**Background**

People who repair things away from a workshop, such as cyclists, campers and site electricians, want one pocket tool in place of a bag. We need folding multi-tool pliers with:
- gripping jaws, a wire cutter and a terminal crimper
- a plain knife, a serrated knife, a saw and a file
- scissors, a bottle and can opener and a wire stripper
- slotted and cross screwdrivers, including one for tiny screws
- a place for a lanyard

It is a premium product, and buyers expect to keep it for years. We plan 500,000 a year.

**Goals**

- Both knives open with one hand while the tool is folded. The main knife has at least 60 mm of edge.
- Neither knife can swing out while the pliers are in use.
- Every blade and tool locks open and holds 50 N at its tip against closing (the driver for tiny screws is excepted). A thumb releases any lock with at most 30 N.
- The jaws open at least 24 mm at the tips.
- A hand force of 100 N cuts 1.5 mm mild steel wire. Worn cutters can be replaced.
- The folded tool stays shut until a handle's end is pulled with at least 3 N.

**Constraints**

- Folded size: at most 115 x 42 x 23 mm. Mass: at most 270 g.
- A hard 300 N squeeze leaves no permanent set. Everyday squeezes of 100 N must not wear the tool out.
- It lives with sweat, rain, grit and pocket lint, and gets only an occasional drop of oil.
- We are a hand-tool and cutlery maker. We have presses, machining, heat treatment, grinding, polishing, plating and an assembly hall. Our suppliers offer forgings, castings, sintered and moulded parts, plastics, springs, wire goods, turned parts and standard fasteners.

## Design

## What the hand does to the tool

I take the middle of the hand as 85 mm from the jaw rivet. A 300 N squeeze then gives:
- at the tips, 52 mm out: 300 x 85 / 52 = 490 N
- at the wire notch, 11.3 mm out: 300 x 85 / 11.3 = 2260 N
- on the rivet: 2260 + 300 = 2560 N, or 68 MPa in a 6.9 mm shank

The handles pivot 15 mm behind the rivet. The stop that keeps a handle from folding under the squeeze sits only about 6 mm from that pivot, so it carries 300 x 70 / 6 = 3500 N. This is the hardest load in the tool.

## Where four long blades go

| Choice | Taken | Alternative | Why the alternative loses |
|---|---|---|---|
| Long blades | Outer troughs, open when the tool is folded | Beside the jaws in one channel | Thinner, but the pliers must be unfolded to reach a knife |
| Handle sheet | 1 mm | 1.5 mm | Four layers add 2 mm, which still fits, but a lock leaf cut from it is 3.4 times as stiff: 25 N becomes 84 N |
| Wire cutters | Screwed-in inserts | Edges ground on the jaws | A worn edge costs a jaw |

Each handle is one bent sheet: a central channel 8 mm wide, with a 4.05 mm trough on each side that opens the other way. The channel takes the folded jaws and the short tools. In plier use the hand bears on the closed trough bottoms, not on blade backs.

## Holding a handle at both ends of its swing

A 0.8 mm leaf spring presses on a cam round the tang's eye. A flat on the cam holds the handle deployed, and a 25° ramp pulls it shut. The squeeze bypasses the spring: a lug on the tang meets the front edge of the channel floor. The relief beside that edge sweeps into the bend with a 1.8 mm radius, because a sharp corner there would start a crack.

The front pin carries the same 3500 N in two shear planes. One plane crosses the tapped end, where 8.1 mm² remains: 1750 / 8.1 = 215 MPa.

## Two kinds of lock

**Long blades.** A leaf cut in each channel wall springs behind the open tang and wedges on a 10° ramp. It bears about 4 mm from the pivot, so 50 N at the knife's tip, 81 mm out, gives 1000 N. The leaf is 5.5 x 1 mm. Pressed 28 mm from its root, it has a stiffness of 12.5 N/mm and must move 2.0 mm: 25 N. A bump on the same leaf drops into a pit of the stowed blade and holds it shut.

**Short tools.** One lever in each handle's tail drops a bar into notches in the tools' round bases. The longest, the fixed scissor blade, puts 50 x 56 / 4.9 = 570 N on the bar. Lugs on the bar pass this to the walls. The lever spring gives 10 N at 15 mm from the lever's pin, so the pad, at 13 mm, starts to move at about 12 N plus friction.

## Keeping the knives in while the pliers are out

A 0.8 mm spring wire in each handle puts a peg through the wall, behind a step in the stowed knife's tang. A fin on the jaw's cam draws the peg back as the handle folds. With a knife already open, the peg rests on its tang and gives way, so the handle still moves.

## Jaws, cutters and small tools

The jaws are one piece used twice, lapped at 3.5 mm hubs. The nose joins its hub in a 1.5 mm fillet, since the grip pulls on that corner. The inserts pass face to face in the hubs' plane and lap 0.9 mm each. Cutting 1.5 mm mild steel wire takes 1.77 mm² x 350 MPa = 620 N, or 82 N at the hand. Behind the rivet, each tang's nest faces the other's indenter and crimps terminals.

Two holders take double-ended bits, each caught by a small spring. This gives four screw tips in the room of two tools. The opener serves bottles and cans and has a notch that strips wire; a ring at the tail takes the lanyard.

## Materials and processes

| Pieces | Material | Process, and what it asks |
|---|---|---|
| Jaws | 420, 48 HRC | Investment cast, so cam, fin and nest come in one piece; stock on hub, pocket and bores |
| Handles | 420, 48 HRC | Progressive die; one thickness, 1.5 mm inside radii, slots at bend ends |
| Long blades, cutters | 420, 55 HRC | Blanked, hardened, then ground |
| Screwdriver, opener, scissors | 420, 50 to 55 HRC | Blanked; bends and nail nick made before hardening |
| Levers, bolsters, bit holders | 420, 45 to 48 HRC | Metal injection moulded; moderate walls, a slide for each socket |
| Bits | O1 tool steel, blackened | Metal injection moulded, hardened |
| Front pins and screws | 420, 38 HRC | Cold headed; no undercuts |
| Tail pins; tail screws | 420; 304 | Cold headed |
| Rivets | 304 | Cold headed; soft enough to set |
| Handle and lever springs, wire springs, interlocks | 301 | Stamped or bent; generous radii |
| Large bit spring | 420, 46 HRC | Stamped, then hardened |
| Washers; lanyard ring | Phosphor bronze; 304 | Blanked |

We buy the M3 x 5 cutter screws and the 2 x 10 mm slotted lever pins. The processes in the table all suit series work, but 500,000 tools a year need a million cast jaws, and the suppliers' capacity has still to be worked out.

## Building it without loose stacks

1. Cross the jaws, set the rivet and screw in the cutters.
2. Lay the interlock and leaf springs in each handle and set their rivets. Add the lever and its pin.
3. Rivet the scissors. Fit the scissor spring and the bit springs.
4. Hold the lever back and lay in the short tools one by one on a pilot. Add the bolsters; the tail pin pushes the pilot out.
5. Push each tang into its channel. Stack washers and long blades on the front pin, and tighten its screw with thread locker until side play is gone.
6. Push in the bits, squeeze the pliers once a little above 300 N, oil, and try every lock.

## Check against the brief

| Target | Verdict |
|---|---|
| 115 x 42 x 23 mm folded | Met: 100.4 x 37.6 x 20.2 mm, over the pivot heads |
| 270 g | Met: 241 g |
| Knives open one-handed, folded | Within a thumb's reach by layout: thumb slots beside cut-away trough sides. The force that lifts a blade off its detent has to be worked out and tried |
| 60 mm of knife edge | Met: about 70 mm |
| Knives held during plier use | Not shown yet: the peg reaches 0.75 mm behind the knife's step, but the load it holds has to be worked out; interlock to be tested |
| Locks hold 50 N | To be tested; I estimate a leaf lock begins to yield at 75 N |
| Release within 30 N | Leaf 25 N by calculation; lever estimated at 21 N; both to be tested |
| Jaws open 24 mm | Met: 2 x 52 x sin 15.15° = 27 mm |
| Wire cut at 100 N | 82 N by calculation; to be tested, as the edges only just meet in the notch |
| Replaceable cutters | Met: one screw each |
| Folded handle holds 3 N | Missed: about 1.5 N, plus the pivot's pinch. Spring and ramp must pull more than 3 / 1.5 = 2 times as hard, since the 1.5 N is an estimate. The spring's thickness and the ramp's angle have to be worked out without lifting the rivet head off the interlock wire, which it also clamps, and the handles will unfold more stiffly |
| No set at 300 N | Missed, strictly: the relief beside the pivot yields locally, with an estimated set of 0.004 mm at the grip. Each tool must be squeezed once, a little above 300 N, before it is packed: the relief then takes its set in our hall, and later squeezes at 300 N should add none, which is to be tested. Thicker sheet would ease it too, but soon takes the lock leaves past 30 N |
| Everyday 100 N squeezes | To be tested; I expect no limit below about 150 N, but only some 4,000 squeezes at 300 N |
| Sweat, rain, grit and lint | Stainless or bronze, except the bits, which need oil; the pivots are open to grit, so their wear is to be tested. So are pitting of the hardened 420 in sweat, and the locks with lint in them |

Other trade-offs, which I accept except where I name a change:
- The saw and file have only their detents during plier use. The saw could cut a hand, so it needs a peg like the knives'; room for the wire and fin has to be worked out, and so has the lug that carries the 3500 N, as a second recess for the wire narrows its bearing.
- A hard grip right on a lever's pad can release a short tool, which may close on the fingers. The channel walls must rise beside the pad to keep the palm off; their height has to be tested, as a thumb must still reach it.
- A short tool locked open keeps about 2.5° of play.
- The stowed scissor arm grazes the folded jaw. The arm must be trimmed or set lower until it clears, before release.
- No spring reopens the jaws.
- The file cuts on its inner face only; the outer face is plain steel.

Open points, not yet in the model that follows:
- The guarded lever pad, the saw's peg, the scissor arm's clearance and the stronger pull on the folded handles hold up release.
- So does the test that a tool squeezed once above 300 N takes no further set at 300 N.

design.py (build123d, millimetres) builds the pieces and their assembly, and ends with product, the parts list, where each made piece names the folder of its shop programs. Its other words: bodies: what moves as one, the first standing still; joins: how the copies of a body hold; joints: a tree, each at 0 in the pose drawn; flexible: thin and springy; stops: copies that meet at the end of a range; followers: pushed along until they touch; order: each copy with the way it comes from, and how far; show: about six seconds of the product at work; stands: false if it is held, hung or bolted down; bends: pressed aside as the other moves; limbs: a latch, tab or flap that bends as part of its piece; yearly: how many are made in a year; spec: the ratings, loads, sizes and flows of such a product. Part 1 of 2:

FILE: design.py
"""Folding multi-tool with pliers. Flat pieces are drawn in x and y about their pivot, with z across the tool."""
from math import asin, atan2, cos, degrees, hypot, pi, radians, sin, tan

from build123d import *

# Outlines are lists of corners, (x, y) or (x, y, radius).

HUB_HEIGHT = 97.7
SPLAY = {"A": 31, "B": 29}
DEPLOYED, FOLDED, JAW_OPEN = 7.2, 179.2, 30.3  # ends of travel
POSE = {"saw": -16, "serrated knife": -26.5, "knife": -29.5, "file": -16,
        "scissors": 110, "screwdriver": 130, "small holder": 151, "opener": 123, "large holder": 74, "lanyard ring": 180}

# Pivots
BORE, PIN_D, THREAD, THREAD_L = 4.5, 4.4, 3, 5
FRONT_HEAD_D, TAIL_HEAD_D, HEAD_H = 12.6, 6.6, 2
SOCKET_D, SOCKET_DEPTH = 2.8, 1.1  # six-lobe T10 of ISO 10664; the header leaves no security pin in it
PIN_SHORT, PIN_CHAMFER = 0.6, 0.25  # a pin ends short of its stack, so that the screw can take up the side play
COLLAR_L = 0.4  # a collar under the screw's head backs the socket and centres the washer
WASHER_D, WASHER_HOLE, WASHER_T = 8.4, 4.6, 0.3

# Jaw: the rivet is the origin, the nose lies at -x and the tang at +x
JAW_T, TIP_T, JAW_L, TAPER_FROM = 7, 2.6, 52, 30
HUB_A, HUB_B, HUB_RISE, HUB_ROOM = 11.1, 9, 0.3, 11.4
NOSE_ROOT_R = 1.5  # the grip pulls on the corner between the nose and the hub
RIVET_BORE, RIVET_D, RIVET_HEAD_D = 7, 6.9, 9.6
PIVOT = (8.2, -15)
NOSE = [(0, 10.9, 0.3), (7, 11.5, 0.3), (19, 9.8, 1.4), (30, 7.1, 2.4), (41, 4.4, 2.5), (JAW_L, 1.6, 2.5)]  # y, width, crown of the back
FINE_PITCH, FINE_TEETH, FINE_DEPTH = 1.2, 16, 0.35
COARSE_CRESTS, COARSE_DEPTH = [(-1, 30.6), (-1.5, 29.1), (-1.9, 27.6), (-2.2, 26.1), (-2.3, 24.5)], 0.45
CAM_R, CAM_FLAT, EYE_D, EYE_L, TANG_SHOULDER = 4.2, 3.65, 7.2, 7.9, -3.9  # the shoulder stops the jaws opening
CAM = [(-CAM_FLAT, 5), (-CAM_FLAT, -5), (5.95, -5), (CAM_FLAT, -0.05), (CAM_FLAT, 5)]  # the handle's detents: a flat when deployed, a 25 degree ramp when folded
TANG = [(0, 0), (10.3, 0), (11.7, TANG_SHOULDER), (PIVOT[0] + CAM_FLAT, PIVOT[1]), (PIVOT[0] - CAM_FLAT, PIVOT[1]), (PIVOT[0] - CAM_FLAT, -14.46, 0.45), (0.5, -14.95, 0.3), (0.5, -9)]
CRIMP_Y, NEST_AT, NEST_R, INDENTER_AT, INDENTER_R = -12.2, -1.2, 2.6, 1, 0.9  # crimper: each tang's nest faces the other's indenter
CUTTER_SCREW = (-5.8, 15)
CUTTER_T, CUTTER_LAP, CUTTER_HOLE = 2, 0.9, 3.2  # the inserts lap like shears, seated in the milled plane on which the hubs turn
CUTTER = [(-9, 10.2, 0.5), (0, 10.2, 0.4), (0, 12.4, 0.8), (CUTTER_LAP, 13.2), (CUTTER_LAP, 19.8), (-1, 22.3, 0.5), (-2.2, 22.3, 0.5), (-2.2, 19.4, 1), (-9, 19.4, 3.3)]
POCKET = [(-13, -1), (1, -1), (1, 24), (-2.25, 24), (-2.25, 19.45, 0.95), (-9.05, 19.45, 3.3), (-9.05, 7.4, 1.5), (-13, 6.2)]
PANEL_R, PANEL_W, PANEL_ARC, PANEL_DEPTH = 7.7, 2.4, 140, 0.5

# Handle: the front pivot is the origin, x runs to the tail, the channel opens toward +y
SHEET, BEND_R, CHANNEL, TROUGH = 1, 1.5, 8, 4.05
TAIL, FLOOR, RIM = 87, -6.5, 8
FLOOR_X, RIM_X, SIDE_X = (-1, 48), (-5.2, 82), 11
PEG_SLOT = -2.9  # the front of the floor's relief backs the interlock's peg
# The squeeze pulls on the relief beside the pivot, so it sweeps round into the floor's bend
FLOOR_RELIEF = [(PEG_SLOT, -10), (FLOOR_X[0], -10), (FLOOR_X[0], -4.15, 1.8), (PEG_SLOT, -3.3, 0.5)]
BEND_FROM = -2  # where the bend begins, ahead of the floor
RELIEF = 1.3  # slots at the ends of the bends and round the lock leaves are as wide as the narrowest punch
WALL_Z, SIDE_Z = CHANNEL / 2 + SHEET, CHANNEL / 2 + TROUGH + 2 * SHEET  # outer faces
WALL_LOW, WALL_HIGH = FLOOR + SHEET + BEND_R, RIM - SHEET - BEND_R  # where the bends begin
WALL = [(FLOOR_X[1], WALL_LOW), (FLOOR_X[1], -3.4, 0.5), (FLOOR_X[1] + RELIEF, -3.4, 0.5), (FLOOR_X[1] + RELIEF, FLOOR, 1),
        (72, FLOOR, 2), (73.5, -7.3, 2), (77.5, -7.3, 2), (79, FLOOR, 2), (TAIL + 5, -5.7, 5), (TAIL + 5, 4.9, 4.9), (RIM_X[1], 4.9, 0.5),
        (RIM_X[1], WALL_HIGH), (RIM_X[0], WALL_HIGH), (RIM_X[0], 4.9, 0.5), (RIM_X[0] - RELIEF, 4.9, 0.5), (RIM_X[0] - RELIEF, 7.2, 0.4),
        (-7.9, 6.1, 1.8), (-8.1, 0, 10), (-6.4, -3.5, 2), (-3.6, -5.5, 0.4), (PEG_SLOT, -5.5, 0.2), (PEG_SLOT, WALL_LOW)]
KNIFE_SIDE = [(SIDE_X, WALL_HIGH), (12.3, 2, 3), (25, 1, 25), (36.3, -6.5, 6), (58, -5.3, 100), (RIM_X[1], -6, 0.5), (RIM_X[1], WALL_HIGH)]
# The saw's side is cut back so that the lever's pin can be driven in
SAW_SIDE = [(SIDE_X, WALL_HIGH), (12.3, 2.6, 3), (18, 0, 12), (23.3, -6.3, 4), (72.8, -6.2, 2), (75.5, -2.7, 3), (RIM_X[1], -2.7, 0.5), (RIM_X[1], WALL_HIGH)]
# Lock leaf: its tip meets the blade's heel only at the outer end, far from the pivot, and widens there for the thumb
LEAF_ROOT, LEAF_Y, LEAF_FREE = 38, (-2.4, 3.1), 4.6
LEAF = [(LEAF_ROOT + 2, LEAF_Y[1]), (5.5, LEAF_Y[1], 0.5), (5.5, -1.3, 0.5), (4.76, -2), (4.99, -3.65, 0.2), (15, -3.65, 2), (17, LEAF_Y[0], 2), (LEAF_ROOT + 2, LEAF_Y[0])]
GAP_X, GAP_R = (3.5, 18), 2  # there the floor's bend is cut away, with round corners
BUMP_AT, BUMP_D, BUMP_H = (8.6, 0), 1.3, 0.4  # a bump on the leaf drops into a pit of the stowed blade
PIT_AT, PIT_D, PIT_DEPTH = (BUMP_AT[0], BUMP_AT[1] - 0.2), 2.3, 0.5  # the pit lies a little off the bump, which so pulls the blade shut
LEAF_TURN = degrees(atan2(BUMP_H - WASHER_T, LEAF_ROOT - BUMP_AT[0]))  # bent in, while the bump rides on the blade
WINDOW_AT, WINDOW_L, WINDOW_W = (64, 0.5), 28, 5  # lets dirt out of the channel and saves weight
TICK_DEPTH = 0.15
# The rule on each handle: trough, first tick, pitch, count, and where across the trough the ticks begin
RULE = {"A": [(1, 9.6, 10, 8, 5), (-1, 12.4, 3.175, 22, 7.2)], "B": [(-1, 14.3, 10, 7, 5), (1, 15.9, 3.175, 21, 7.2)]}

# Leaf springs, riveted between the bends of the channel floor. A bend: its place, its angle as it sits, and how much more when free
SPRING_T, SPRING_W, SPRING_R = 0.8, 4.8, 4
HANDLE_SPRING = {"heel": 25, "rivet": 22.5, "tip": -0.2, "tip width": 2.5, "bends": [(19, 1.5, 5.9)]}  # presses on the tang's cam with 30 N
LEVER_SPRING = {"heel": 25.9, "rivet": 28, "tip": 60.5, "tip width": 1.8, "bends": [(34.5, 6.3, -6.3), (41, -3.1, 3.7)]}  # arches off the floor and presses on the lever with 10 N
SPRING_RIVET_D, SPRING_HEAD = 2, (4, 0.6)
STOP_HEAD = (6.4, 1.7)  # the front rivet's head clamps the interlock, and the folded handle rests on the other jaw with it
SPRING_RIVETS, SPRING_HOLE = (HANDLE_SPRING["rivet"], LEVER_SPRING["rivet"]), SPRING_RIVET_D + 0.1

# Interlock: a spring wire beside the handle spring. Its peg springs behind a step of the stowed knife, or rests on the tang of an open one;
# a fin on the jaw's cam draws it back as the handle folds
LATCH_WIRE, LATCH_X, LATCH_Y, LATCH_TRAVEL = 0.8, (-2.45, 19, 25.45), -5.06, 0.75  # x of the peg, the root and the tail, which lies between the springs' heels
LATCH_Z = (SPRING_W + LATCH_WIRE) / 2
LATCH = [(LATCH_X[2], 0), (LATCH_X[2], LATCH_Z, LATCH_WIRE), (LATCH_X[1], LATCH_Z, 5), (LATCH_X[0], LATCH_Z - LATCH_TRAVEL, LATCH_WIRE), (LATCH_X[0], WALL_Z + WASHER_T)]
LATCH_LEAN, LATCH_FREE = degrees(atan2(LATCH_TRAVEL, LATCH_X[1] - LATCH_X[0])), 0.5  # bent in by the open knife; free, it leans outward
LATCH_ROOM, LATCH_TRACK = 1.4, (4.4, 6.1)  # the recess that clears it in the tang's lug: its floor, inner and outer radius
FIN_Z, FIN_R = 2.4, (5.25, 4.9)  # the fin's inner face; its radius falls outward, to clear the floor's bend
FIN = [(-3, 3.3), (0.6, FIN_Z), (2.4, FIN_Z)]  # lead-in and flat, in x and z
LATCH_STEP = [(-1.9, -7), (-1.9, -4.45, 0.4), (-7, -4.45), (-7, -7)]

# Long blades: stowed along +x, edge toward +y
KNIFE_T, SAW_T = 2.5, 2
TANG_R, HEEL, HEEL_ARM, HEEL_SLANT, HEEL_RAMP = 6.15, 4.8, 4.6, 8, 10  # the lock leaf wedges on the outer end of the heel's ground ramp
BLADE_ROOT = [(-RIM_X[0], -8.4, 0.6), (-RIM_X[0], -5.7, 0.8), (2, -5.7), (2, 5.6), (5.5, 5.6, 3), (8.6, 6.75, 1)]
KNIFE_EDGE = [(84, -5), (72.9, 4.4, 29), (10, 5.6)]
KNIFE = [*BLADE_ROOT, (9.2, 5.6, 0.5), KNIFE_EDGE[1], KNIFE_EDGE[0]]
SWEDGE = [(4, -8.5), (29, -10.3, 60), (68, -7.2)]  # a false edge along the back
THUMB_SLOT = [(12.2, -7.3, 1.5), (29.3, -8.3, 1.3), (29.3, -5.6, 1.6), (22.5, -3.3, 12), (13.6, -3.3, 2.2)]
SERRATED = [*BLADE_ROOT, (9.2, 5.3, 0.5), (81.3, 5.3), (81.3, 3, 2), (77.7, -3.9, 1), (29, -9.9, 60)]
SCALLOP_FROM, SCALLOP_PITCH, SCALLOP_SETS, SCALLOP_SLOPE = 17.5, 9.8, 6, 20
SCALLOPS = [(0, 20, 0.38), (3.8, 4, 0.32), (6, 4, 0.32)]  # place in the set, cutter diameter, depth
SAW_TOP, TOOTH_FROM, TOOTH_PITCH, TEETH, TOOTH_DEPTH, TOOTH_SKEW = 4.7, 17.6, 2.17, 29, 2.2, 20
FILE_TOP, FILE_X, FILE_SKEW = 5.5, (17, 85), 30
FILE_PITCH, FILE_DEPTH, FILE_FACE, FILE_LAND = 0.7, 0.3, 0.1, 0.05
SAW = [*BLADE_ROOT, (9.5, SAW_TOP, 0.6), (79.3, SAW_TOP), (80.5, 3.4, 0.5), (78.5, -0.8, 0.6), (76.2, -0.8, 0.8), (76.6, -2.4, 0.6), (77.4, -2.9, 0.5), (77.2, -4.1, 0.6), (33, -6, 150)]
FILE = [*BLADE_ROOT, (9.3, FILE_TOP, 0.5), (81.3, FILE_TOP, 0.5), (79.3, -0.6, 0.6), (76.6, -0.6, 0.8), (77.1, -2.1, 0.6), (77.9, -2.6, 0.5), (77.7, -3.8, 0.6), (42, -5.5, 150)]

# Pins and their screws
FRONT_GRIP, TAIL_GRIP = 2 * WALL_Z + 4 * WASHER_T + KNIFE_T + SAW_T, 2 * (SIDE_Z - HEAD_H)
FRONT_HEAD = [(FRONT_HEAD_D / 2, 0, 0.2), (FRONT_HEAD_D / 2, HEAD_H, 0.6), (0, HEAD_H)]
TAIL_HEAD = [(TAIL_HEAD_D / 2, 0), (TAIL_HEAD_D / 2, 0.9), (2.4, HEAD_H, 2), (0, HEAD_H)]
TAP_DEPTH, DRILL_DEPTH, TAP_DRILL = 6, 7.5, 2.5
NECK_D, NECK_L = 2.68, COLLAR_L + 0.75  # under the collar the screw keeps the size of its blank
COLLAR = [(NECK_D / 2, -COLLAR_L, 0.2), (PIN_D / 2, -COLLAR_L), (PIN_D / 2, 0)]

# Bolster and lock lever
BOLSTER = [(RIM_X[1] + 0.1 - TAIL, RIM), (RIM_X[1] + 0.1 - TAIL, -6.2), (5.2, -6.2, 5.5), (5.2, RIM, 7.5)]
LEVER_PIN, LEVER_PIN_D, LEVER_BOSS_R = (75.5, -5.2), 2, 1.7
LEVER_W, LEVER_FRONT, LEVER_OUT, LEVER_IN, LUG_SPAN = 7.6, -18.5, -2.7, -1.2, 15
BAR_W, BAR_DOWN, BAR_TAPER = 2, 4.4, 8  # one flank of the bar tapers; it wedges in a tool's notch BAR_DOWN from the tail pin
NOTCH_FLOOR, LUG_PLAY = 4.2, 0.06  # the bar never reaches the floor of a notch; its lugs bear on the walls
BASE_R, BASE_FLAT, FLAT_LEAD = 5.45, 4.3, 2  # base of the short tools; the bar lies on a flat that is turned so as to pull the tool shut
BAR_X, BAR_TOP = TAIL - LEVER_PIN[0], -LEVER_PIN[1] - BAR_DOWN
LIFT = degrees(asin((BASE_R + BAR_TOP) / hypot(BAR_X, LEVER_PIN[1])) - atan2(-LEVER_PIN[1], BAR_X))
LIFT_MOST, EAR_X = 7, (-6.3, -4)
EAR = FLOOR - LEVER_PIN[1] + EAR_X[0] * tan(radians(LIFT_MOST))  # ears land on the walls and end the stroke

# Short tools: open along +x from the tail pin, nail hook toward -y
SHOULDER = (BAR_W / 2, -7.1, 0.5)
SMALL_STOWED, SCISSOR_STOWED = 184.9, 180.3  # the others stow at 180
SCISSOR_T, SCISSOR_PIVOT, SCISSOR_OPEN = 1.2, (32.4, -0.4), 56
SCISSOR_SHUT, SCISSOR_PARK = -5.2, 165.5  # to be stowed, the moving blade swings on, off its spring, until the pad lies by the fixed point
BOW_FROM, BOW = 7, 0.35  # the moving blade is bent so far toward the fixed one, and wipes it
SCISSOR_BORE, SCISSOR_HEAD_D = 3, 4.7
HOOK_HOLE, HOOK_HOLE_D, HOOK_SLOT = (8.9, -4.75), 2.5, (2.4, 1.45)  # a countersunk slot holds the spring's hook both ways
FIXED_EDGE = [(56.2, 3.75), (37, 2.6)]
FIXED_BLADE = [SHOULDER, (27.4, -7.6, 0.5), (27.3, -6.6, 0.3), (25.9, -6.5, 0.8), (26, -4.4, 0.9), (55.6, 1.7, 2), FIXED_EDGE[0], FIXED_EDGE[1],
               (36.4, 3.2, 0.6), (31.6, 3.4, 4), (25, 0, 14), (4, BASE_FLAT)]
MOVING_EDGE = [(2.5, -2.2), (24, 2.1)]
PAD_AT, PAD_SLOPE, PAD_BEND_W, PAD_L, PAD_R, PAD_Z = (-14.7, -5.2), 13, 3, 10.7, 1.8, (0.1, 4.7)  # the bend needs its radius
PAD_TAIL = 1.8
MOVING_BLADE = [MOVING_EDGE[0], MOVING_EDGE[1], (23, 3.3, 1.5), (-1.7, 2.9, 1.5), (-2.45, -0.7, 0.7), (-4.2, -0.7, 0.5), (-4.8, 0.7, 0.4), (-6.3, 0.2, 1.5)]  # the horn behind the hub lifts the spring
SCISSOR_WIRE, LOOP_R, HOOK_R, HOOK_L, LEGS = 1.3, 3.55, 1.3, 1.85, ((-7.5, 9.9), (-13.4, 29.2))  # angle and length of each leg
DRIVER_T = 2
DRIVER = [SHOULDER, (20.2, -8, 0.5), (20.1, -7, 0.3), (19.3, -6.7, 0.6), (19.8, -5.6, 0.6), (41.6, -2.7, 0.3), (41.2, 4, 0.3), (18.5, 1.5, 5), (13, 3.1, 3), (6, BASE_FLAT)]
OPENER_T = 1.5
OPENER = [SHOULDER, (31, -7.5, 13), (37.2, 0.5, 11), (37.6, 6.4, 0.6), (23.2, -2.3, 7), (16.4, -2.3, 1.2), (16.3, 3.2, 2.6), (20, 3.8, 1), (21.4, 3.1, 0.3),
          (21.9, 3.9, 0.4), (19.2, 5.2, 4), (14, 3.4, 3), (11.6, 1.2, 0.5), (10.7, 3.7, 0.5), (6, BASE_FLAT)]
STRIPPER_AT, STRIPPER_D, STRIPPER_BEVEL = (11.8, 2.1), 1, 3.6  # the root of the wire stripper's notch is countersunk from behind to an edge
NICK_AT, NICK_D, NICK_DEPTH, NICK_SLOPE = (26, -6.2), 12, 0.6, 15  # the opener's back is smooth, so a nail nick in its inner face lifts it
NICK = Pos(*NICK_AT, NICK_DEPTH) * Rot(-NICK_SLOPE, 0, 0) * Pos(0, NICK_D / 2)
RING_T, RING_AT, RING_D, RING_HOLE = 1, (11.5, -1.3), 9.6, 5.5  # lanyard ring
SMALL_T, BOSS_D, BOSS_H = 3, 5.8, 1.4
SMALL_HOLDER = [SHOULDER, (15.4, -7.2, 1.5), (16.7, -9, 0.4), (17.8, -8.6, 0.4), (17.2, -7, 0.6), (19, -6.4, 1.2), (19, 2.5, 1), (8.5, 2.5, 3), (3.5, BASE_FLAT)]
SMALL_BIT_AF, SMALL_BIT_X, SMALL_BIT_Y, SMALL_PLAY = 1.5, (5, 37), -0.8, 0.05
SMALL_GROOVE = [(0.9, 2.6), (0.55, 3.1), (0.9, 5.3)]  # radius, and distance from either tip; the wire snaps into it
EJECTOR_MARKS, MARK_D, MARK_DEPTH = [(16, -5.9), (16, 0.9)], 1.6, 0.1
SMALL_WINDOW = [(SMALL_BIT_X[0], -3, 0.3), (13.5, -3, 0.3), (13.5, 0.3, 0.3), (SMALL_BIT_X[0], 0.3, 0.3)]
SMALL_WIRE, EYE_AT, EYE_R, EYE_ARC, SMALL_LEG = 0.7, (16.8, -3.9), 0.8, 280, (170.9, 8.95)
LARGE_T = 5.1
LARGE_HOLDER = [SHOULDER, (5, -7.3, 0.3), (5, -5.5), (21.5, -6.1, 1.2), (21.5, 4.5, 1.2), (14.6, 4.5, 1), (13.4, 3.5, 1), (9.6, 3.5, 2), (6, BASE_FLAT)]
LARGE_WINDOW = [(6, -4.7, 1), (9.6, -4.7, 2), (9.6, 1.7, 1), (6, 1.7, 1)]
BIT_AF, BIT_T, BIT_L, BIT_AT, BIT_NOTCH, BIT_PLAY = 6.35, 3, 27.5, (22.25, -1), 0.5, 0.1  # 1/4 inch hexagon of ISO 1173, thinned
BIT_SHANK, BIT_NECK, BIT_BLADE = 5.6, 7.1, 4.76  # half lengths from the middle; the flat tip is 3/16 inch
CATCH_T, CATCH_AT, CATCH_SLOPE, CATCH_L = 0.6, (3.4, -6), -4, 14.85
CATCH_LEG, CATCH_R, CATCH_CURL, CATCH_TIGHT = 3.35, 0.9, 270, 0.1  # the spring's leg snaps into the bit's notch; its curled eye is sprung into the holder

# Ground bevels: the edge, its height, and the angle at which the metal to its left rises (or falls) from there.
# They end square at the tang, with no sweep
BEVELS = {
    "Cutter": [([(CUTTER_LAP, 9), (CUTTER_LAP, 23)], -0.3, -30)],
    "Knife": [(edge, side * z, side * angle) for side in (1, -1) for edge, z, angle in ((KNIFE_EDGE, 0.2, 5), (KNIFE_EDGE, 0.02, 20), (SWEDGE, 0.7, 16))],
    "Serrated knife": [([(82, 5.3), (10, 5.3)], z, angle) for z, angle in ((0.35, 4), (-0.35, -4), (0.3, -SCALLOP_SLOPE))],
    "Saw": [([(11.5, -9), (82, -9)], side * 0.6, side * 1.2) for side in (1, -1)],
    "Fixed scissor blade": [([(58.2, 3.87), FIXED_EDGE[1]], SCISSOR_T - 0.1, -50), ([(58.2, 3.87), (36.5, 2.57)], 0.4, -4)],
    "Moving scissor blade": [([(5, -1.7), (26, 2.5)], 0.1, 50)],
    "Screwdriver": [([(42, -10), (41.1, 5)], 1.3, -4)],
    "Opener": [([(38.5, 6.95), (25.5, -0.9)], OPENER_T - 0.2, -35)],
}


def profile(corners):
    """A face from a list of corners."""
    face = Face(Wire.make_polygon([corner[:2] for corner in corners]))
    for x, y, *radius in corners:
        if radius:
            face = face.fillet_2d(radius[0], face.vertices().sort_by_distance((x, y, 0))[:1])
    return face if face.normal_at().Z > 0 else -face


def polar(angle, length, start=(0, 0)):
    return start[0] + length * cos(radians(angle)), start[1] + length * sin(radians(angle))


def plate(face, thickness, z=0):
    """A face drawn in x and y, made thick from z upward."""
    with BuildPart() as part:
        with BuildSketch(Plane.XY.offset(z)):
            add(face)
        extrude(amount=thickness)
    return part.part

def across(corners, y0, y1):
    """An outline drawn in x and z, made thick from y0 to y1."""
    with BuildPart() as part:
        with BuildSketch(Plane.XZ.offset(-y1)):
            add(profile(corners))
        extrude(amount=y1 - y0)
    return part.part


def turned(corners):
    """An outline drawn in radius and z, revolved."""
    with BuildPart() as part:
        with BuildSketch(Plane.XZ):
            add(profile(corners))
        revolve(axis=Axis.Z)
    return part.part


def path(corners):
    with BuildLine() as line:
        if len(corners) == 2:
            Line(*corners)
        else:
            FilletPolyline(*[corner[:2] for corner in corners], radius=[corner[2] for corner in corners[1:-1]])
    return line.wire()

def bevels(name):
    """What the grinder takes off a piece."""
    for edge, z, angle in BEVELS[name]:
        rise = tan(radians(angle))
        reach, way = min(22, 3 / abs(rise)), (Vector(edge[1][:2]) - Vector(edge[0])).normalized()
        top = 4 if angle > 0 else -4
        with BuildPart() as wedge:
            with BuildSketch(Plane((*edge[0], z), x_dir=(-way.Y, way.X, 0), z_dir=way)):
                add(profile([(-1, -rise), (reach, reach * rise), (reach, top), (-1, top)]))
            sweep(path=path(edge))
        yield wedge.part


def vee(depth, angle, length):
    """A V-groove along y from the origin, sunk into z = 0."""
    half = 2 * depth * tan(radians(angle / 2))
    return across([(0, -depth), (half, depth), (-half, depth)], 0, length)


# ---- Plier head
def make_jaw():
    half = JAW_T / 2
    fine = [(x, JAW_L - 1 - (k + step) * FINE_PITCH) for k in range(FINE_TEETH) for step, x in ((0.5, -0.1 - FINE_DEPTH), (1, -0.1))]
    coarse = [corner for x, y in COARSE_CRESTS for corner in ((x, y), (x - COARSE_DEPTH, y - 0.8))]
    with BuildPart() as jaw:
        for y, width, crown in NOSE:
            with BuildSketch(Plane.XZ.offset(-y)):
                with BuildLine():
                    back = ThreePointArc((crown - width, half), (-width, 0), (crown - width, -half))
                    Polyline(back @ 1, (2, -half), (2, half), back @ 0)
                make_face()
        loft()
        grip = [(3, JAW_L + 1), (0, JAW_L + 1), (0, JAW_L - 1), *fine, (-0.1, 31.2), *coarse, (-1.1, 22.6), (-1.1, -1), (3, -1)]
        add(plate(profile(grip), 2 * JAW_T, -JAW_T), mode=Mode.SUBTRACT)
        add(across([(-1.1, 0), (0, 0), (0, half), (-2.8, half)], -1, 24), mode=Mode.SUBTRACT)  # slope beside the other cutter
        add(plate(profile(POCKET), -JAW_T), mode=Mode.SUBTRACT)
        with BuildSketch(Plane.YZ):
            for side in (1, -1):
                add(profile([(TAPER_FROM, side * half), (JAW_L, side * TIP_T / 2), (JAW_L + 1, side * TIP_T / 2), (JAW_L + 1, side * JAW_T), (TAPER_FROM, side * JAW_T)]))
        extrude(amount=15, both=True, mode=Mode.SUBTRACT)
        with BuildSketch() as tang:
            with Locations(PIVOT):
                Circle(CAM_R)
                add(profile(CAM), mode=Mode.INTERSECT)
            add(profile(TANG))
        extrude(amount=half)
        with BuildSketch():  # the tang is whole only where the other hub doesn't pass
            add(tang.sketch)
            Circle(HUB_ROOM, mode=Mode.SUBTRACT)
            split(bisect_by=Plane.XZ.offset(-TANG_SHOULDER))
        extrude(amount=-half)
        with BuildSketch():
            with Locations((0, HUB_RISE)):
                Ellipse(HUB_A, HUB_B)
        extrude(amount=half)
        fillet(jaw.edges().sort_by_distance((-2, HUB_B, half / 2))[0], NOSE_ROOT_R)
        with BuildSketch(), Locations((NEST_AT, CRIMP_Y)):
            Circle(NEST_R)
        extrude(amount=half, mode=Mode.SUBTRACT)
        with BuildSketch():
            with Locations((INDENTER_AT, CRIMP_Y)):
                Circle(INDENTER_R)
            Circle(HUB_ROOM, mode=Mode.SUBTRACT)
        extrude(amount=-half)
        with Locations(Pos(PIVOT) * Rot(0, 0, DEPLOYED - 90)):
            add(latch_recess(), mode=Mode.SUBTRACT)
        with Locations(Pos(PIVOT) * Rot(0, 0, FOLDED - 90)):
            add(latch_fin())
        with Locations(PIVOT):
            Cylinder(EYE_D / 2, EYE_L)
            Hole(BORE / 2)
        with Locations(CUTTER_SCREW):
            Hole(THREAD / 2)
        with Locations((0, 0, half)):
            CounterSinkHole(RIVET_BORE / 2, RIVET_HEAD_D / 2, half, 90)
        with BuildSketch(Plane.XY.offset(half)):  # sunk panel over the rivet
            SlotArc(CenterArc((0, -HUB_RISE), PANEL_R, 90 - PANEL_ARC / 2, PANEL_ARC), PANEL_W)
        extrude(amount=-PANEL_DEPTH, mode=Mode.SUBTRACT)
    return jaw.part


def latch_recess():
    """The recess in the lug that clears the interlock's elbow, about the axes of the deployed handle."""
    back, (inner, outer) = PEG_SLOT - 0.2, LATCH_TRACK
    with BuildPart() as recess:
        add(across([(0, LATCH_ROOM), (back, LATCH_ROOM, 1.2), (back, JAW_T), (0, JAW_T)], FLOOR, 0))
        add(turned([(inner, 0), (outer, 0), (outer, JAW_T), (inner, JAW_T)]), mode=Mode.INTERSECT)
    return recess.part


def latch_fin():
    """The fin that wedges the interlock away from the knife, about the axes of the folded handle."""
    half = JAW_T / 2
    with BuildPart() as fin:
        add(across([(FIN[0][0], half), *FIN, (FIN[-1][0], half)], FLOOR, -BORE / 2))
        add(turned([(0, FIN_Z), (FIN_R[0], FIN_Z), (FIN_R[1], half), (0, half)]), mode=Mode.INTERSECT)
    return fin.part


def make_jaw_rivet():
    shank, head, half = RIVET_D / 2, RIVET_HEAD_D / 2, JAW_T / 2
    return turned([(0, -half), (head, -half), (shank, head - shank - half), (shank, half - head + shank), (head, half), (0, half)])


def make_cutter():
    with BuildPart() as cutter:
        add(plate(profile(CUTTER), -CUTTER_T))
        with Locations(CUTTER_SCREW):
            Hole(CUTTER_HOLE / 2)
        add(list(bevels("Cutter")), mode=Mode.SUBTRACT)
    return cutter.part


def six_lobes(across_points):
    with BuildSketch() as lobes:
        Circle(across_points / 2)
        with PolarLocations(0.55 * across_points, 6):
            Circle(0.19 * across_points, mode=Mode.SUBTRACT)
    return lobes.sketch


def make_cutter_screw():
    """Button head M3 x 5."""
    shank, head, height = THREAD / 2, 2.85, 1.65
    with BuildPart() as screw:
        add(turned([(0, -THREAD_L), (shank - 0.35, -THREAD_L), (shank, 0.35 - THREAD_L), (shank, 0), (head, 0), (head, 0.3), (2.1, height, 1.8), (0, height)]))
        add(plate(six_lobes(2.4), -1, height), mode=Mode.SUBTRACT)
    return screw.part


# ---- Handles
def make_handle(which):
    wall_in, outer_r = CHANNEL / 2, BEND_R + SHEET
    with BuildSketch() as floor:  # sections, drawn in y and z
        with Locations((FLOOR + 5, 0)):
            RectangleRounded(10, 2 * WALL_Z, outer_r)
            RectangleRounded(10 - 2 * SHEET, CHANNEL, BEND_R, mode=Mode.SUBTRACT)
        split(bisect_by=Plane.YZ.offset(WALL_LOW), keep=Keep.BOTTOM)
    with BuildSketch() as rim:
        with Locations((RIM - 5, WALL_Z + TROUGH / 2)):
            RectangleRounded(10, TROUGH + 2 * SHEET, outer_r)
            RectangleRounded(10 - 2 * SHEET, TROUGH, BEND_R, mode=Mode.SUBTRACT)
        split(bisect_by=Plane.YZ.offset(WALL_HIGH), keep=Keep.TOP)
    with BuildPart() as handle:
        with BuildSketch(Plane.YZ.offset(RIM_X[0])):
            add(rim.sketch)
        extrude(amount=RIM_X[1] - RIM_X[0])
        edge = SIDE_Z - outer_r  # the trough has no outer side beside the pivot head
        add(across([(RIM_X[0], edge), (SIDE_X - RELIEF, edge), (SIDE_X - RELIEF, edge - 0.6, 0.5), (SIDE_X, edge - 0.6, 0.5), (SIDE_X, 11), (RIM_X[0], 11)], 0, 9), mode=Mode.SUBTRACT)
        with BuildSketch(Plane.YZ.offset(BEND_FROM)):
            add(floor.sketch)
            split(bisect_by=Plane.XZ, keep=Keep.BOTTOM)
        extrude(amount=FLOOR_X[1] - BEND_FROM)
        add(across([(GAP_X[0], wall_in - BEND_R, GAP_R), (GAP_X[1], wall_in - BEND_R, GAP_R), (GAP_X[1], WALL_Z), (GAP_X[0], WALL_Z)], FLOOR, WALL_LOW), mode=Mode.SUBTRACT)
        add(plate(wall_face(), SHEET, wall_in))
        add(plate(profile(FLOOR_RELIEF), WALL_Z), mode=Mode.SUBTRACT)
        add(lock_leaf())
        mirror(about=Plane.XY)
        add(plate(profile(KNIFE_SIDE), -SHEET, SIDE_Z))
        add(plate(profile(SAW_SIDE), SHEET, -SIDE_Z))
        with Locations((0, 0), (TAIL, 0)):
            Cylinder(BORE / 2, 2 * WALL_Z, mode=Mode.SUBTRACT)
        with Locations(LEVER_PIN):
            Cylinder(LEVER_PIN_D / 2 + 0.05, 2 * WALL_Z, mode=Mode.SUBTRACT)
        with Locations(*[Pos(x, FLOOR, 0) * Rot(90, 0, 0) for x in SPRING_RIVETS]):
            Cylinder(SPRING_HOLE / 2, 2 * SHEET, mode=Mode.SUBTRACT)
        for side, first, pitch, count, start in RULE[which]:
            with Locations(*[Pos(first + k * pitch, RIM, start if side > 0 else -SIDE_Z) * Rot(-90, 0, 180) for k in range(count)]):
                add(vee(TICK_DEPTH, 90, SIDE_Z - start), mode=Mode.SUBTRACT)
    return handle.part


def wall_face():
    """A channel wall, with the opening for its lock leaf and the notch for the lever's lug."""
    end, (low, high), front = LEAF[0][0], LEAF_Y, LEAF[1][0] - RELIEF
    with BuildSketch() as wall:
        add(profile(WALL))
        add(profile([(GAP_X[0], WALL_LOW), (GAP_X[1], WALL_LOW), (GAP_X[1], low - RELIEF, 0.2), (end, low - RELIEF, 0.6), (end, low, 0.6), (end - 1, low), (end - 1, high),
                     (end, high, 0.6), (end, high + RELIEF, 0.6), (front, high + RELIEF, 1), (front, -0.7, 1), (GAP_X[0], -1.4, 1)]), mode=Mode.SUBTRACT)
        with Locations((TAIL, 0)):
            add(notch(LUG_PLAY), mode=Mode.SUBTRACT)
        with Locations(WINDOW_AT):
            SlotOverall(WINDOW_L, WINDOW_W, mode=Mode.SUBTRACT)
    return wall.sketch


def lock_leaf():
    end, low, drop = LEAF[0][0], CHANNEL / 2, LEAF_ROOT * tan(radians(LEAF_TURN))
    with BuildPart() as leaf:
        add(across([(end, low), (end, WALL_Z), (LEAF_ROOT, WALL_Z), (0, WALL_Z - drop), (0, low - drop), (LEAF_ROOT, low)], FLOOR, RIM))
        add(plate(profile(LEAF), SIDE_Z), mode=Mode.INTERSECT)
        for z, mode in ((WALL_Z, Mode.ADD), (low, Mode.SUBTRACT)):
            with Locations((*BUMP_AT, z + WASHER_T)):
                Cone(BUMP_D / 2 + SHEET / 2, BUMP_D / 2, SHEET / 2, align=(Align.CENTER, Align.CENTER, Align.MAX), mode=mode)
    return leaf.part


def notch(play=0):
    """The notch that takes the lever's bar, about the tail pin."""
    side, knee = BAR_W / 2 + play, BAR_DOWN + 1
    return profile([(side, -NOTCH_FLOOR), ((knee - NOTCH_FLOOR) * tan(radians(BAR_TAPER)) - side, -NOTCH_FLOOR), (-side, -knee), (-side, -9), (side, -9)])


def strip(line, thickness, width):
    """A bent strip about its middle line, centred on z = 0."""
    with BuildPart() as part:
        with BuildSketch():
            trace(line, thickness)
        extrude(amount=width / 2, both=True)
    return part.part


def leaf_corners(size):
    """A leaf spring seen flat; it may taper from its first bend."""
    edge = [(size["heel"], SPRING_W / 2, 0.5), (size["bends"][0][0], SPRING_W / 2), (size["tip"], size["tip width"] / 2)]
    return edge + [(x, -y, *radius) for x, y, *radius in edge[::-1]]


def make_leaf_spring(size):
    x, y, slope = size["heel"], FLOOR + SHEET + SPRING_T / 2, 0
    line = [(x, y)]
    for to, angle, _ in [*size["bends"], (size["tip"], 0, 0)]:
        x, y, slope = to, y + abs(to - x) * tan(radians(slope)), slope + angle
        line.append((x, y, SPRING_R))
    with BuildPart() as spring:
        add(strip(path(line), SPRING_T, SPRING_W))
        add(across(leaf_corners(size), FLOOR, 0), mode=Mode.INTERSECT)
        with Locations(Pos(size["rivet"], FLOOR) * Rot(90, 0, 0)):
            Hole(SPRING_HOLE / 2)
    return spring.part


def rivet_head(diameter, height):
    return [(0, height), (diameter / 2, height, 0.3), (diameter / 2, 0), (SPRING_RIVET_D / 2, 0)]


def make_spring_rivet(head=SPRING_HEAD):
    grip, shank, tail, height = SHEET + SPRING_T, SPRING_RIVET_D / 2, 1.5, 0.6
    return turned([*rivet_head(*head), (shank, -grip), (tail, -grip), (tail, -grip - height, 0.4), (0, -grip - height)])


def make_stop_rivet():
    return make_spring_rivet(STOP_HEAD)


def make_interlock():
    return wire(Plane.XZ.offset(-LATCH_Y) * path(LATCH), LATCH_WIRE)


def make_bolster(side):
    thickness = SIDE_Z - WALL_Z
    with BuildPart() as bolster:
        add(plate(profile(BOLSTER), side * thickness))
        show_face = bolster.faces().sort_by(Axis.Z)[-1 if side > 0 else 0]
        fillet(show_face.edges().sort_by(Axis.X)[1:], BEND_R + SHEET)
        add(plate(notch(0.25), side * thickness), mode=Mode.SUBTRACT)
        Hole(BORE / 2)
        add(plate(Face(Wire.make_circle(TAIL_HEAD_D / 2 + 0.15)), -side * HEAD_H, side * thickness), mode=Mode.SUBTRACT)
    return bolster.part


def make_lock_lever(drilled=True):
    boss, bar = LEVER_BOSS_R, (BAR_X - BAR_W / 2, BAR_X + BAR_W / 2)
    with BuildPart() as lever:
        with BuildSketch():
            add(profile([(LEVER_FRONT, LEVER_OUT, 0.6), (bar[0], LEVER_OUT), (bar[0], LEVER_IN), (boss, LEVER_IN, 0.3), (boss, 0), (-boss, 0), (-boss, LEVER_IN, 0.3),
                         (-15, LEVER_IN, 0.5), (-16.5, 0.1, 1), (LEVER_FRONT, LEVER_IN)]))
            Circle(boss)
            if drilled:
                Circle(LEVER_PIN_D / 2, mode=Mode.SUBTRACT)
            with Locations((-13, LEVER_OUT - 0.5)), GridLocations(1.7, 0, 5, 1):  # grooves of the thumb pad
                Circle(0.8, mode=Mode.SUBTRACT)
        extrude(amount=LEVER_W / 2, both=True)
        with BuildSketch():  # the bar
            add(profile([(bar[0], LEVER_OUT), (bar[1], LEVER_OUT, 0.6), (bar[1], BAR_TOP), (bar[0], BAR_TOP)]))
            with Locations((BAR_X, -LEVER_PIN[1])):
                add(notch(), mode=Mode.INTERSECT)
        extrude(amount=LUG_SPAN / 2, both=True)
        add(plate(profile([(EAR_X[0], LEVER_OUT), (EAR_X[1], LEVER_OUT), (EAR_X[1], EAR), (EAR_X[0], EAR)]), 2 * WALL_Z, -WALL_Z))
    return lever.part


def make_lever_pin():
    """Slotted spring pin, ISO 8752."""
    outer, wall, lead, slot = LEVER_PIN_D / 2, 0.4, 0.45, 0.24
    end = [(outer, WALL_Z - lead), (outer - wall / 2, WALL_Z), (outer - wall, WALL_Z)]
    with BuildPart() as pin:
        add(turned(end + [(r, -z) for r, z in end[::-1]]))
        with Locations((0, -LEVER_PIN_D / 2)):
            Box(slot, LEVER_PIN_D, 2 * WALL_Z, mode=Mode.SUBTRACT)
    return pin.part


# ---- Pivot hardware: heads stand on z = 0, shanks point to -z
def make_pin(head, grip):
    end = PIN_SHORT - grip
    with BuildPart() as pin:
        add(turned([(0, end), (PIN_D / 2 - PIN_CHAMFER, end), (PIN_D / 2, end + PIN_CHAMFER), (PIN_D / 2, 0), *head]))
        add(turned([(0, end), (THREAD / 2, end), (THREAD / 2, end + TAP_DEPTH), (TAP_DRILL / 2, end + TAP_DEPTH), (TAP_DRILL / 2, end + DRILL_DEPTH), (0, end + DRILL_DEPTH + 0.75)]), mode=Mode.SUBTRACT)
        add(plate(six_lobes(SOCKET_D), -SOCKET_DEPTH, HEAD_H), mode=Mode.SUBTRACT)  # a second key holds the pin while its screw is set
    return pin.part


def make_screw(head):
    with BuildPart() as screw:
        add(turned([(0, -THREAD_L), (THREAD / 2 - 0.3, -THREAD_L), (THREAD / 2, 0.3 - THREAD_L), (THREAD / 2, -NECK_L), (NECK_D / 2, -NECK_L), *COLLAR, *head]))
        add(plate(six_lobes(SOCKET_D), -SOCKET_DEPTH, HEAD_H), mode=Mode.SUBTRACT)
    return screw.part


def make_washer():
    return turned([(WASHER_HOLE / 2, 0), (WASHER_D / 2, 0), (WASHER_D / 2, WASHER_T), (WASHER_HOLE / 2, WASHER_T)])


# ---- Long blades, centred on z = 0
def blade_face(corners):
    """The outline on a round tang, with a heel for the lock leaf and a step for the interlock."""
    with BuildSketch() as blade:
        Circle(TANG_R)
        split(bisect_by=Plane.YZ.rotated((0, 0, HEEL_SLANT)).offset(-HEEL))
        add(Rot(0, 0, HEEL_SLANT) * profile([(0, 0), (0, HEEL_ARM), (-HEEL, HEEL_ARM, 0.3), (-HEEL, 0)]))
        add(profile(LATCH_STEP), mode=Mode.SUBTRACT)
        add(profile(corners))
        Circle(BORE / 2, mode=Mode.SUBTRACT)
    return blade.sketch


def heel_ramp(thickness, outward):
    """The plane of the heel's ramp, which begins at the face toward the handle; outward is the way in z that the leaf springs."""
    return Rot(0, 0, HEEL_SLANT) * Pos(-HEEL, 0, outward * (KNIFE_T - thickness / 2)) * Rot(0, -90 - outward * HEEL_RAMP, 0)


def blade_blank(face, thickness, outward):
    with BuildPart() as blade:
        add(plate(face, thickness, -thickness / 2))
        split(bisect_by=Plane(heel_ramp(thickness, outward)), keep=Keep.BOTTOM)
        with Locations((*PIT_AT, -outward * thickness / 2)):
            add(turned([(0, 0), (PIT_D / 2, 0), (PIT_D / 2, outward * PIT_DEPTH), (0, outward * (PIT_DEPTH + 0.3 * PIT_D))]), mode=Mode.SUBTRACT)
    return blade.part


def knife_face():
    with BuildSketch() as knife:
        add(blade_face([*KNIFE, (84, -10.1), (29, -10.1, 60)]))
        add(profile([(29, -10.9), (85, -10.9), (85, -1.9), (62, -6.3, 100)]), mode=Mode.SUBTRACT)
    return knife.sketch

def make_knife():
    with BuildPart() as knife:
        add(blade_blank(knife_face(), KNIFE_T, 1))
        add(plate(profile(THUMB_SLOT), KNIFE_T, -KNIFE_T / 2), mode=Mode.SUBTRACT)
        for wedge in bevels("Knife"):
            add(wedge, mode=Mode.SUBTRACT)
    return knife.part

def make_serrated_knife():
    (_, (_, edge_y)), edge_z, _ = BEVELS["Serrated knife"][-1]
    with BuildPart() as knife:
        add(blade_blank(blade_face(SERRATED), KNIFE_T, 1))
        add(plate(profile(THUMB_SLOT), KNIFE_T, -KNIFE_T / 2), mode=Mode.SUBTRACT)
        for wedge in bevels("Serrated knife"):
            add(wedge, mode=Mode.SUBTRACT)
        for place, diameter, depth in SCALLOPS:
            with Locations(*[Pos(SCALLOP_FROM + place + k * SCALLOP_PITCH, edge_y, edge_z) * Rot(SCALLOP_SLOPE, 0, 0) * Pos(0, -3, depth - diameter / 2) for k in range(SCALLOP_SETS)]):
                Cylinder(diameter / 2, 10, rotation=(90, 0, 0), mode=Mode.SUBTRACT)
    return knife.part


def make_saw():
    with BuildPart() as saw:
        add(blade_blank(blade_face(SAW), SAW_T, -1))
        add(list(bevels("Saw")), mode=Mode.SUBTRACT)
        for first, skew in enumerate((-TOOTH_SKEW, TOOTH_SKEW)):  # gullets cross alternately, which bevels each tooth
            with Locations(*[Pos(TOOTH_FROM + k * TOOTH_PITCH, SAW_TOP) * Rot(-90, 0, skew) * Pos(0, -3) for k in range(first, TEETH, 2)]):
                add(vee(TOOTH_DEPTH, 60, 6), mode=Mode.SUBTRACT)
    return saw.part


def file_cut():
    """The section of one cut, from the first tooth on."""
    count = int((FILE_X[1] - FILE_X[0]) * cos(radians(FILE_SKEW)) / FILE_PITCH)
    teeth = [corner for k in range(count) for corner in ((k * FILE_PITCH, 0), (k * FILE_PITCH + FILE_FACE, -FILE_DEPTH), ((k + 1) * FILE_PITCH - FILE_LAND, 0))]
    return [*teeth, (teeth[-1][0], 1), (0, 1)]


def make_file():
    with BuildPart() as file:
        add(blade_blank(blade_face(FILE), SAW_T, -1))
        for skew in (FILE_SKEW, -FILE_SKEW):  # overcut and upcut
            with Locations(Pos(FILE_X[0], 0, SAW_T / 2) * Rot(0, 0, skew)):
                add(across(file_cut(), -50, 50), mode=Mode.SUBTRACT)
    return file.part


# ---- Short tools, from z = 0 upward
def tool_face(corners, stowed=180):
    """The outline on a round base, with a notch that locks it open and a flat that holds it stowed."""
    with BuildSketch() as tool:
        Circle(BASE_R)
        add(notch(), mode=Mode.SUBTRACT)
        add(profile([(BAR_W / 2, BASE_FLAT), *corners]))
        with Locations(Rot(0, 0, 180 - stowed - FLAT_LEAD) * Pos(0, BASE_FLAT)):
            Rectangle(3 * BASE_R, BASE_R, align=(Align.CENTER, Align.MIN), mode=Mode.SUBTRACT)
        Circle(BORE / 2, mode=Mode.SUBTRACT)
    return tool.sketch


def hook_slot():
    with BuildSketch() as slot, Locations(HOOK_HOLE):
        SlotOverall(*HOOK_SLOT, rotation=LEGS[0][0])
    return slot.face()


def make_fixed_scissor_blade():
    with BuildPart() as blade:
        add(plate(tool_face(FIXED_BLADE), SCISSOR_T))
        add(plate(hook_slot(), SCISSOR_T), mode=Mode.SUBTRACT)
        with Locations(Pos(HOOK_HOLE) * Rot(180, 0, 0)):
            CounterSinkHole(HOOK_SLOT[1] / 2 - 0.05, HOOK_HOLE_D / 2, SCISSOR_T, 90)
        with Locations(Pos(SCISSOR_PIVOT) * Rot(180, 0, 0)):
            CounterSinkHole(SCISSOR_BORE / 2, SCISSOR_HEAD_D / 2, SCISSOR_T, 90)
        for wedge in bevels("Fixed scissor blade"):
            add(wedge, mode=Mode.SUBTRACT)
    return blade.part


def arm_face():
    """The moving blade and its arm, as far as the bend of the thumb pad."""
    heel = polar(180 + PAD_SLOPE, PAD_BEND_W, PAD_AT)
    with BuildSketch() as arm:
        add(profile([*MOVING_BLADE, (*polar(90 + PAD_SLOPE, 1.6, PAD_AT), 8), (*polar(90 + PAD_SLOPE, 0.85, heel), 0.5), heel, PAD_AT,
                     (-13.1, -4.85, 0.5), (-12.2, -5.7, 0.8), (-2.5, -3.3, 4), (1, -3.3, 3)]))
        Circle(SCISSOR_BORE / 2, mode=Mode.SUBTRACT)
    return arm.sketch


def make_moving_scissor_blade():
    pad, top = Pos(PAD_AT) * Rot(0, 0, PAD_SLOPE), SCISSOR_T + PAD_R
    with BuildPart() as blade:
        add(plate(arm_face(), SCISSOR_T))
        with BuildSketch(Plane(pad * Plane.YZ.location)):
            with Locations((0, top)):
                Circle(top)
                Circle(PAD_R, mode=Mode.SUBTRACT)
            Rectangle(top, top, align=(Align.MAX, Align.MIN), mode=Mode.INTERSECT)
        extrude(amount=-PAD_BEND_W)
        add(pad * across(pad_corners(), -top, -PAD_R))
        add(list(bevels("Moving scissor blade")), mode=Mode.SUBTRACT)
    return blade.part


def pad_corners():
    """The thumb pad; its tail lands on the fixed blade when the scissors are shut, and passes the point when they are parked."""
    top, (low, high), slot, tail = SCISSOR_T + PAD_R, PAD_Z, -PAD_BEND_W - 1.5, PAD_TAIL - PAD_L
    return [(0, top), (0, high, 1), (-PAD_L, high, 1.5), (-PAD_L, low - SCISSOR_T, 0.8), (tail, low - SCISSOR_T, 0.4), (tail, low, 0.2), (slot, low, 0.6),
            (slot, top + 0.1, 0.7), (-PAD_BEND_W, top + 0.1), (-PAD_BEND_W, top)]


def make_scissor_rivet():
    shank, head, grip = SCISSOR_BORE / 2 - 0.05, SCISSOR_HEAD_D / 2, 2 * SCISSOR_T
    return turned([(0, 0), (head, 0), (shank, head - shank), (shank, grip), (2, grip), (2, grip + 0.6, 0.4), (0, grip + 0.6)])


def wire(line, diameter):
    with BuildPart() as part:
        with BuildSketch(Plane(line @ 0, z_dir=line % 0)):
            Circle(diameter / 2)
        sweep(path=line)
    return part.part


LOOP_ENDS = polar(LEGS[0][0] - 90, LOOP_R), polar(LEGS[1][0] + 90, LOOP_R)
HOOK, SPRING_TIP = [polar(*leg, end) for leg, end in zip(LEGS, LOOP_ENDS)]


def make_scissor_spring():
    with BuildLine() as line:
        FilletPolyline((*HOOK, -HOOK_L), HOOK, LOOP_ENDS[0], radius=HOOK_R)
        ThreePointArc(LOOP_ENDS[0], (-LOOP_R, 0), LOOP_ENDS[1])
        Line(LOOP_ENDS[1], SPRING_TIP)
    return wire(line.wire(), SCISSOR_WIRE)


def make_flat_tool(name, corners, thickness):
    with BuildPart() as tool:
        add(plate(tool_face(corners), thickness))
        add(list(bevels(name)), mode=Mode.SUBTRACT)
    return tool.part


def make_opener():
    with BuildPart() as opener:
        add(make_flat_tool("Opener", OPENER, OPENER_T))
        with Locations(Pos(STRIPPER_AT) * Rot(180, 0, 0)):
            CounterSinkHole(STRIPPER_D / 2, STRIPPER_BEVEL / 2, OPENER_T, 90)
        with Locations(NICK):
            Cylinder(NICK_D / 2, OPENER_T, align=(Align.CENTER, Align.CENTER, Align.MAX), mode=Mode.SUBTRACT)
    return opener.part


def ring_face():
    with BuildSketch() as ring:
        add(tool_face([SHOULDER, (RING_AT[0], -5.5), (RING_AT[0], 2.5), (6, BASE_FLAT)]))
        with Locations(RING_AT):
            Circle(RING_D / 2)
            Circle(RING_HOLE / 2, mode=Mode.SUBTRACT)
    return ring.sketch


def make_lanyard_ring():
    return plate(ring_face(), RING_T)


# ---- Bit holders and bits, centred on z = 0
def small_socket():
    with BuildPart() as socket:
        with BuildSketch(Plane.YZ.offset(SMALL_WINDOW[1][0])):
            with Locations((SMALL_BIT_Y, 0)):
                RegularPolygon(SMALL_BIT_AF / 2 + SMALL_PLAY, 6, major_radius=False, rotation=30)
        extrude(amount=10)
    return socket.part


def make_small_holder():
    eye = EYE_R + SMALL_WIRE / 2
    with BuildPart() as holder:
        add(plate(tool_face(SMALL_HOLDER, SMALL_STOWED), SMALL_T, -SMALL_T / 2))
        add(plate(Face(Wire.make_circle(BOSS_D / 2)), -BOSS_H, -SMALL_T / 2))  # spaces the scissors and carries their spring
        Hole(BORE / 2)
        add(plate(profile(SMALL_WINDOW), SMALL_T, -SMALL_T / 2), mode=Mode.SUBTRACT)
        with BuildSketch(Plane.XY.offset(SMALL_WIRE / 2)):  # keyhole for the spring
            with Locations(EYE_AT):
                Circle(eye - CATCH_TIGHT / 2)
            with Locations(Pos(EYE_AT) * Rot(0, 0, SMALL_LEG[0]) * Pos(0, -eye)):  # the leg bears on the slot's side next to the eye
                add(profile([(0, -0.1), (4, -0.1), (4, SMALL_WIRE + 0.25), (2, SMALL_WIRE), (0, SMALL_WIRE)]))
        extrude(amount=-SMALL_T, mode=Mode.SUBTRACT)
        with BuildSketch(Plane.XY.offset(-SMALL_T / 2)), Locations(*EJECTOR_MARKS):
            Circle(MARK_D / 2)
        extrude(amount=MARK_DEPTH, mode=Mode.SUBTRACT)
        add(small_socket(), mode=Mode.SUBTRACT)
    return holder.part


def make_small_bit_spring():
    angle, length = SMALL_LEG
    with BuildLine() as line:
        eye = CenterArc((0, 0), EYE_R, angle - 90 - EYE_ARC, EYE_ARC)
        PolarLine(eye @ 1, length, angle)
    return wire(line.wire(), SMALL_WIRE)


def flutes(tip, length, wing, radius):
    """The four flutes of a cross tip that points to +x; they run out toward the shank."""
    with BuildPart() as cut:
        for x, inset in ((tip + 0.1, wing / 2), (tip - length, radius)):
            with BuildSketch(Plane.YZ.offset(x)):
                add(profile([(inset, inset), (9, inset), (9, 9), (inset, 9)]))
        loft()
        mirror(about=Plane.XY)
        mirror(about=Plane.XZ)
    return cut.part


def make_small_bit():
    half, flat = (SMALL_BIT_X[1] - SMALL_BIT_X[0]) / 2, 0.2
    with BuildPart() as bit:
        with BuildSketch(Plane.YZ):
            RegularPolygon(SMALL_BIT_AF / 2, 6, major_radius=False, rotation=30)
        extrude(amount=half, both=True)
        add(Rot(0, 90, 0) * turned([(0, -half), (0.35, -half), (1, 1.3 - half), (1, half), (0, half)]), mode=Mode.INTERSECT)
        add(Rot(0, 0, 180) * flutes(half, 2.5, 0.4, 0.6), mode=Mode.SUBTRACT)
        for side in (1, -1):
            add(Rot(0, side * 90, 0) * Pos(0, 0, -half) * turned(SMALL_GROOVE), mode=Mode.SUBTRACT)
            add(across([(half, side * flat), (half, side), (half - 2.5, side)], -1, 1), mode=Mode.SUBTRACT)
    return bit.part


def large_socket():
    side, neck = BIT_AF / 2 + BIT_PLAY, BIT_BLADE / 2 + 0.2
    corners = [(0, side), (-BIT_SHANK, side), (-BIT_NECK, neck), (-BIT_L / 2, neck)]
    return Pos(BIT_AT) * plate(profile(corners + [(x, -y) for x, y in corners[::-1]]), BIT_T + 2 * BIT_PLAY, -BIT_T / 2 - BIT_PLAY)


def make_large_holder(thickness=LARGE_T):
    with BuildPart() as holder:
        add(plate(tool_face(LARGE_HOLDER) - profile(LARGE_WINDOW), thickness, -thickness / 2))
        add(large_socket(), mode=Mode.SUBTRACT)
        with BuildSketch(Plane.XY.offset(BIT_T / 2 + BIT_PLAY)):  # keyhole for the spring's eye and way for its leg
            with Locations(Pos(CATCH_AT) * Rot(0, 0, CATCH_SLOPE)):
                with Locations((0, CATCH_R + CATCH_T / 2)):
                    Circle(CATCH_R + CATCH_T - CATCH_TIGHT / 2)
                with Locations((0, (CATCH_TIGHT - CATCH_T) / 2)):
                    Rectangle(2, 0.9, align=Align.MIN)
                with Locations((CATCH_L - 0.3, 1.8)):
                    Rectangle(2.2, 3)
        extrude(amount=-LARGE_T, mode=Mode.SUBTRACT)
    return holder.part


def make_large_bit_spring():
    radius = CATCH_R + CATCH_T / 2
    with BuildLine() as line:
        CenterArc((0, radius), radius, 270 - CATCH_CURL, CATCH_CURL)
        FilletPolyline((0, 0), (CATCH_L, 0), (CATCH_L, CATCH_LEG), radius=radius)
    return strip(line.wire(), CATCH_T, BIT_T)


def make_large_bit():
    half, side, neck = BIT_L / 2, BIT_AF / 2, BIT_BLADE / 2
    upper = [(half, 0.6), (half - 3.5, neck), (BIT_NECK, neck), (BIT_SHANK, side), (-BIT_SHANK, side), (-BIT_NECK, neck), (-half, neck)]
    notch = [(-4.9, -side), (-4.1, BIT_NOTCH - side), (4.1, BIT_NOTCH - side), (4.9, -side)]
    lower = [(x, -y) for x, y in upper[::-1]]
    with BuildPart() as bit:
        add(plate(profile(upper + lower[:3] + notch + lower[3:]), BIT_T, -BIT_T / 2))
        add(flutes(half, 10, 0.6, 1.5), mode=Mode.SUBTRACT)
        for way in (1, -1):
            add(across([(half, way * 0.6), (half, way * 2.4), (half - 3.5, way * 2.4)], -4, 4), mode=Mode.SUBTRACT)
            add(across([(-half, way * 0.4), (-half, way * 2), (-half + 8, way * 2)], -4, 4), mode=Mode.SUBTRACT)
    return bit.part
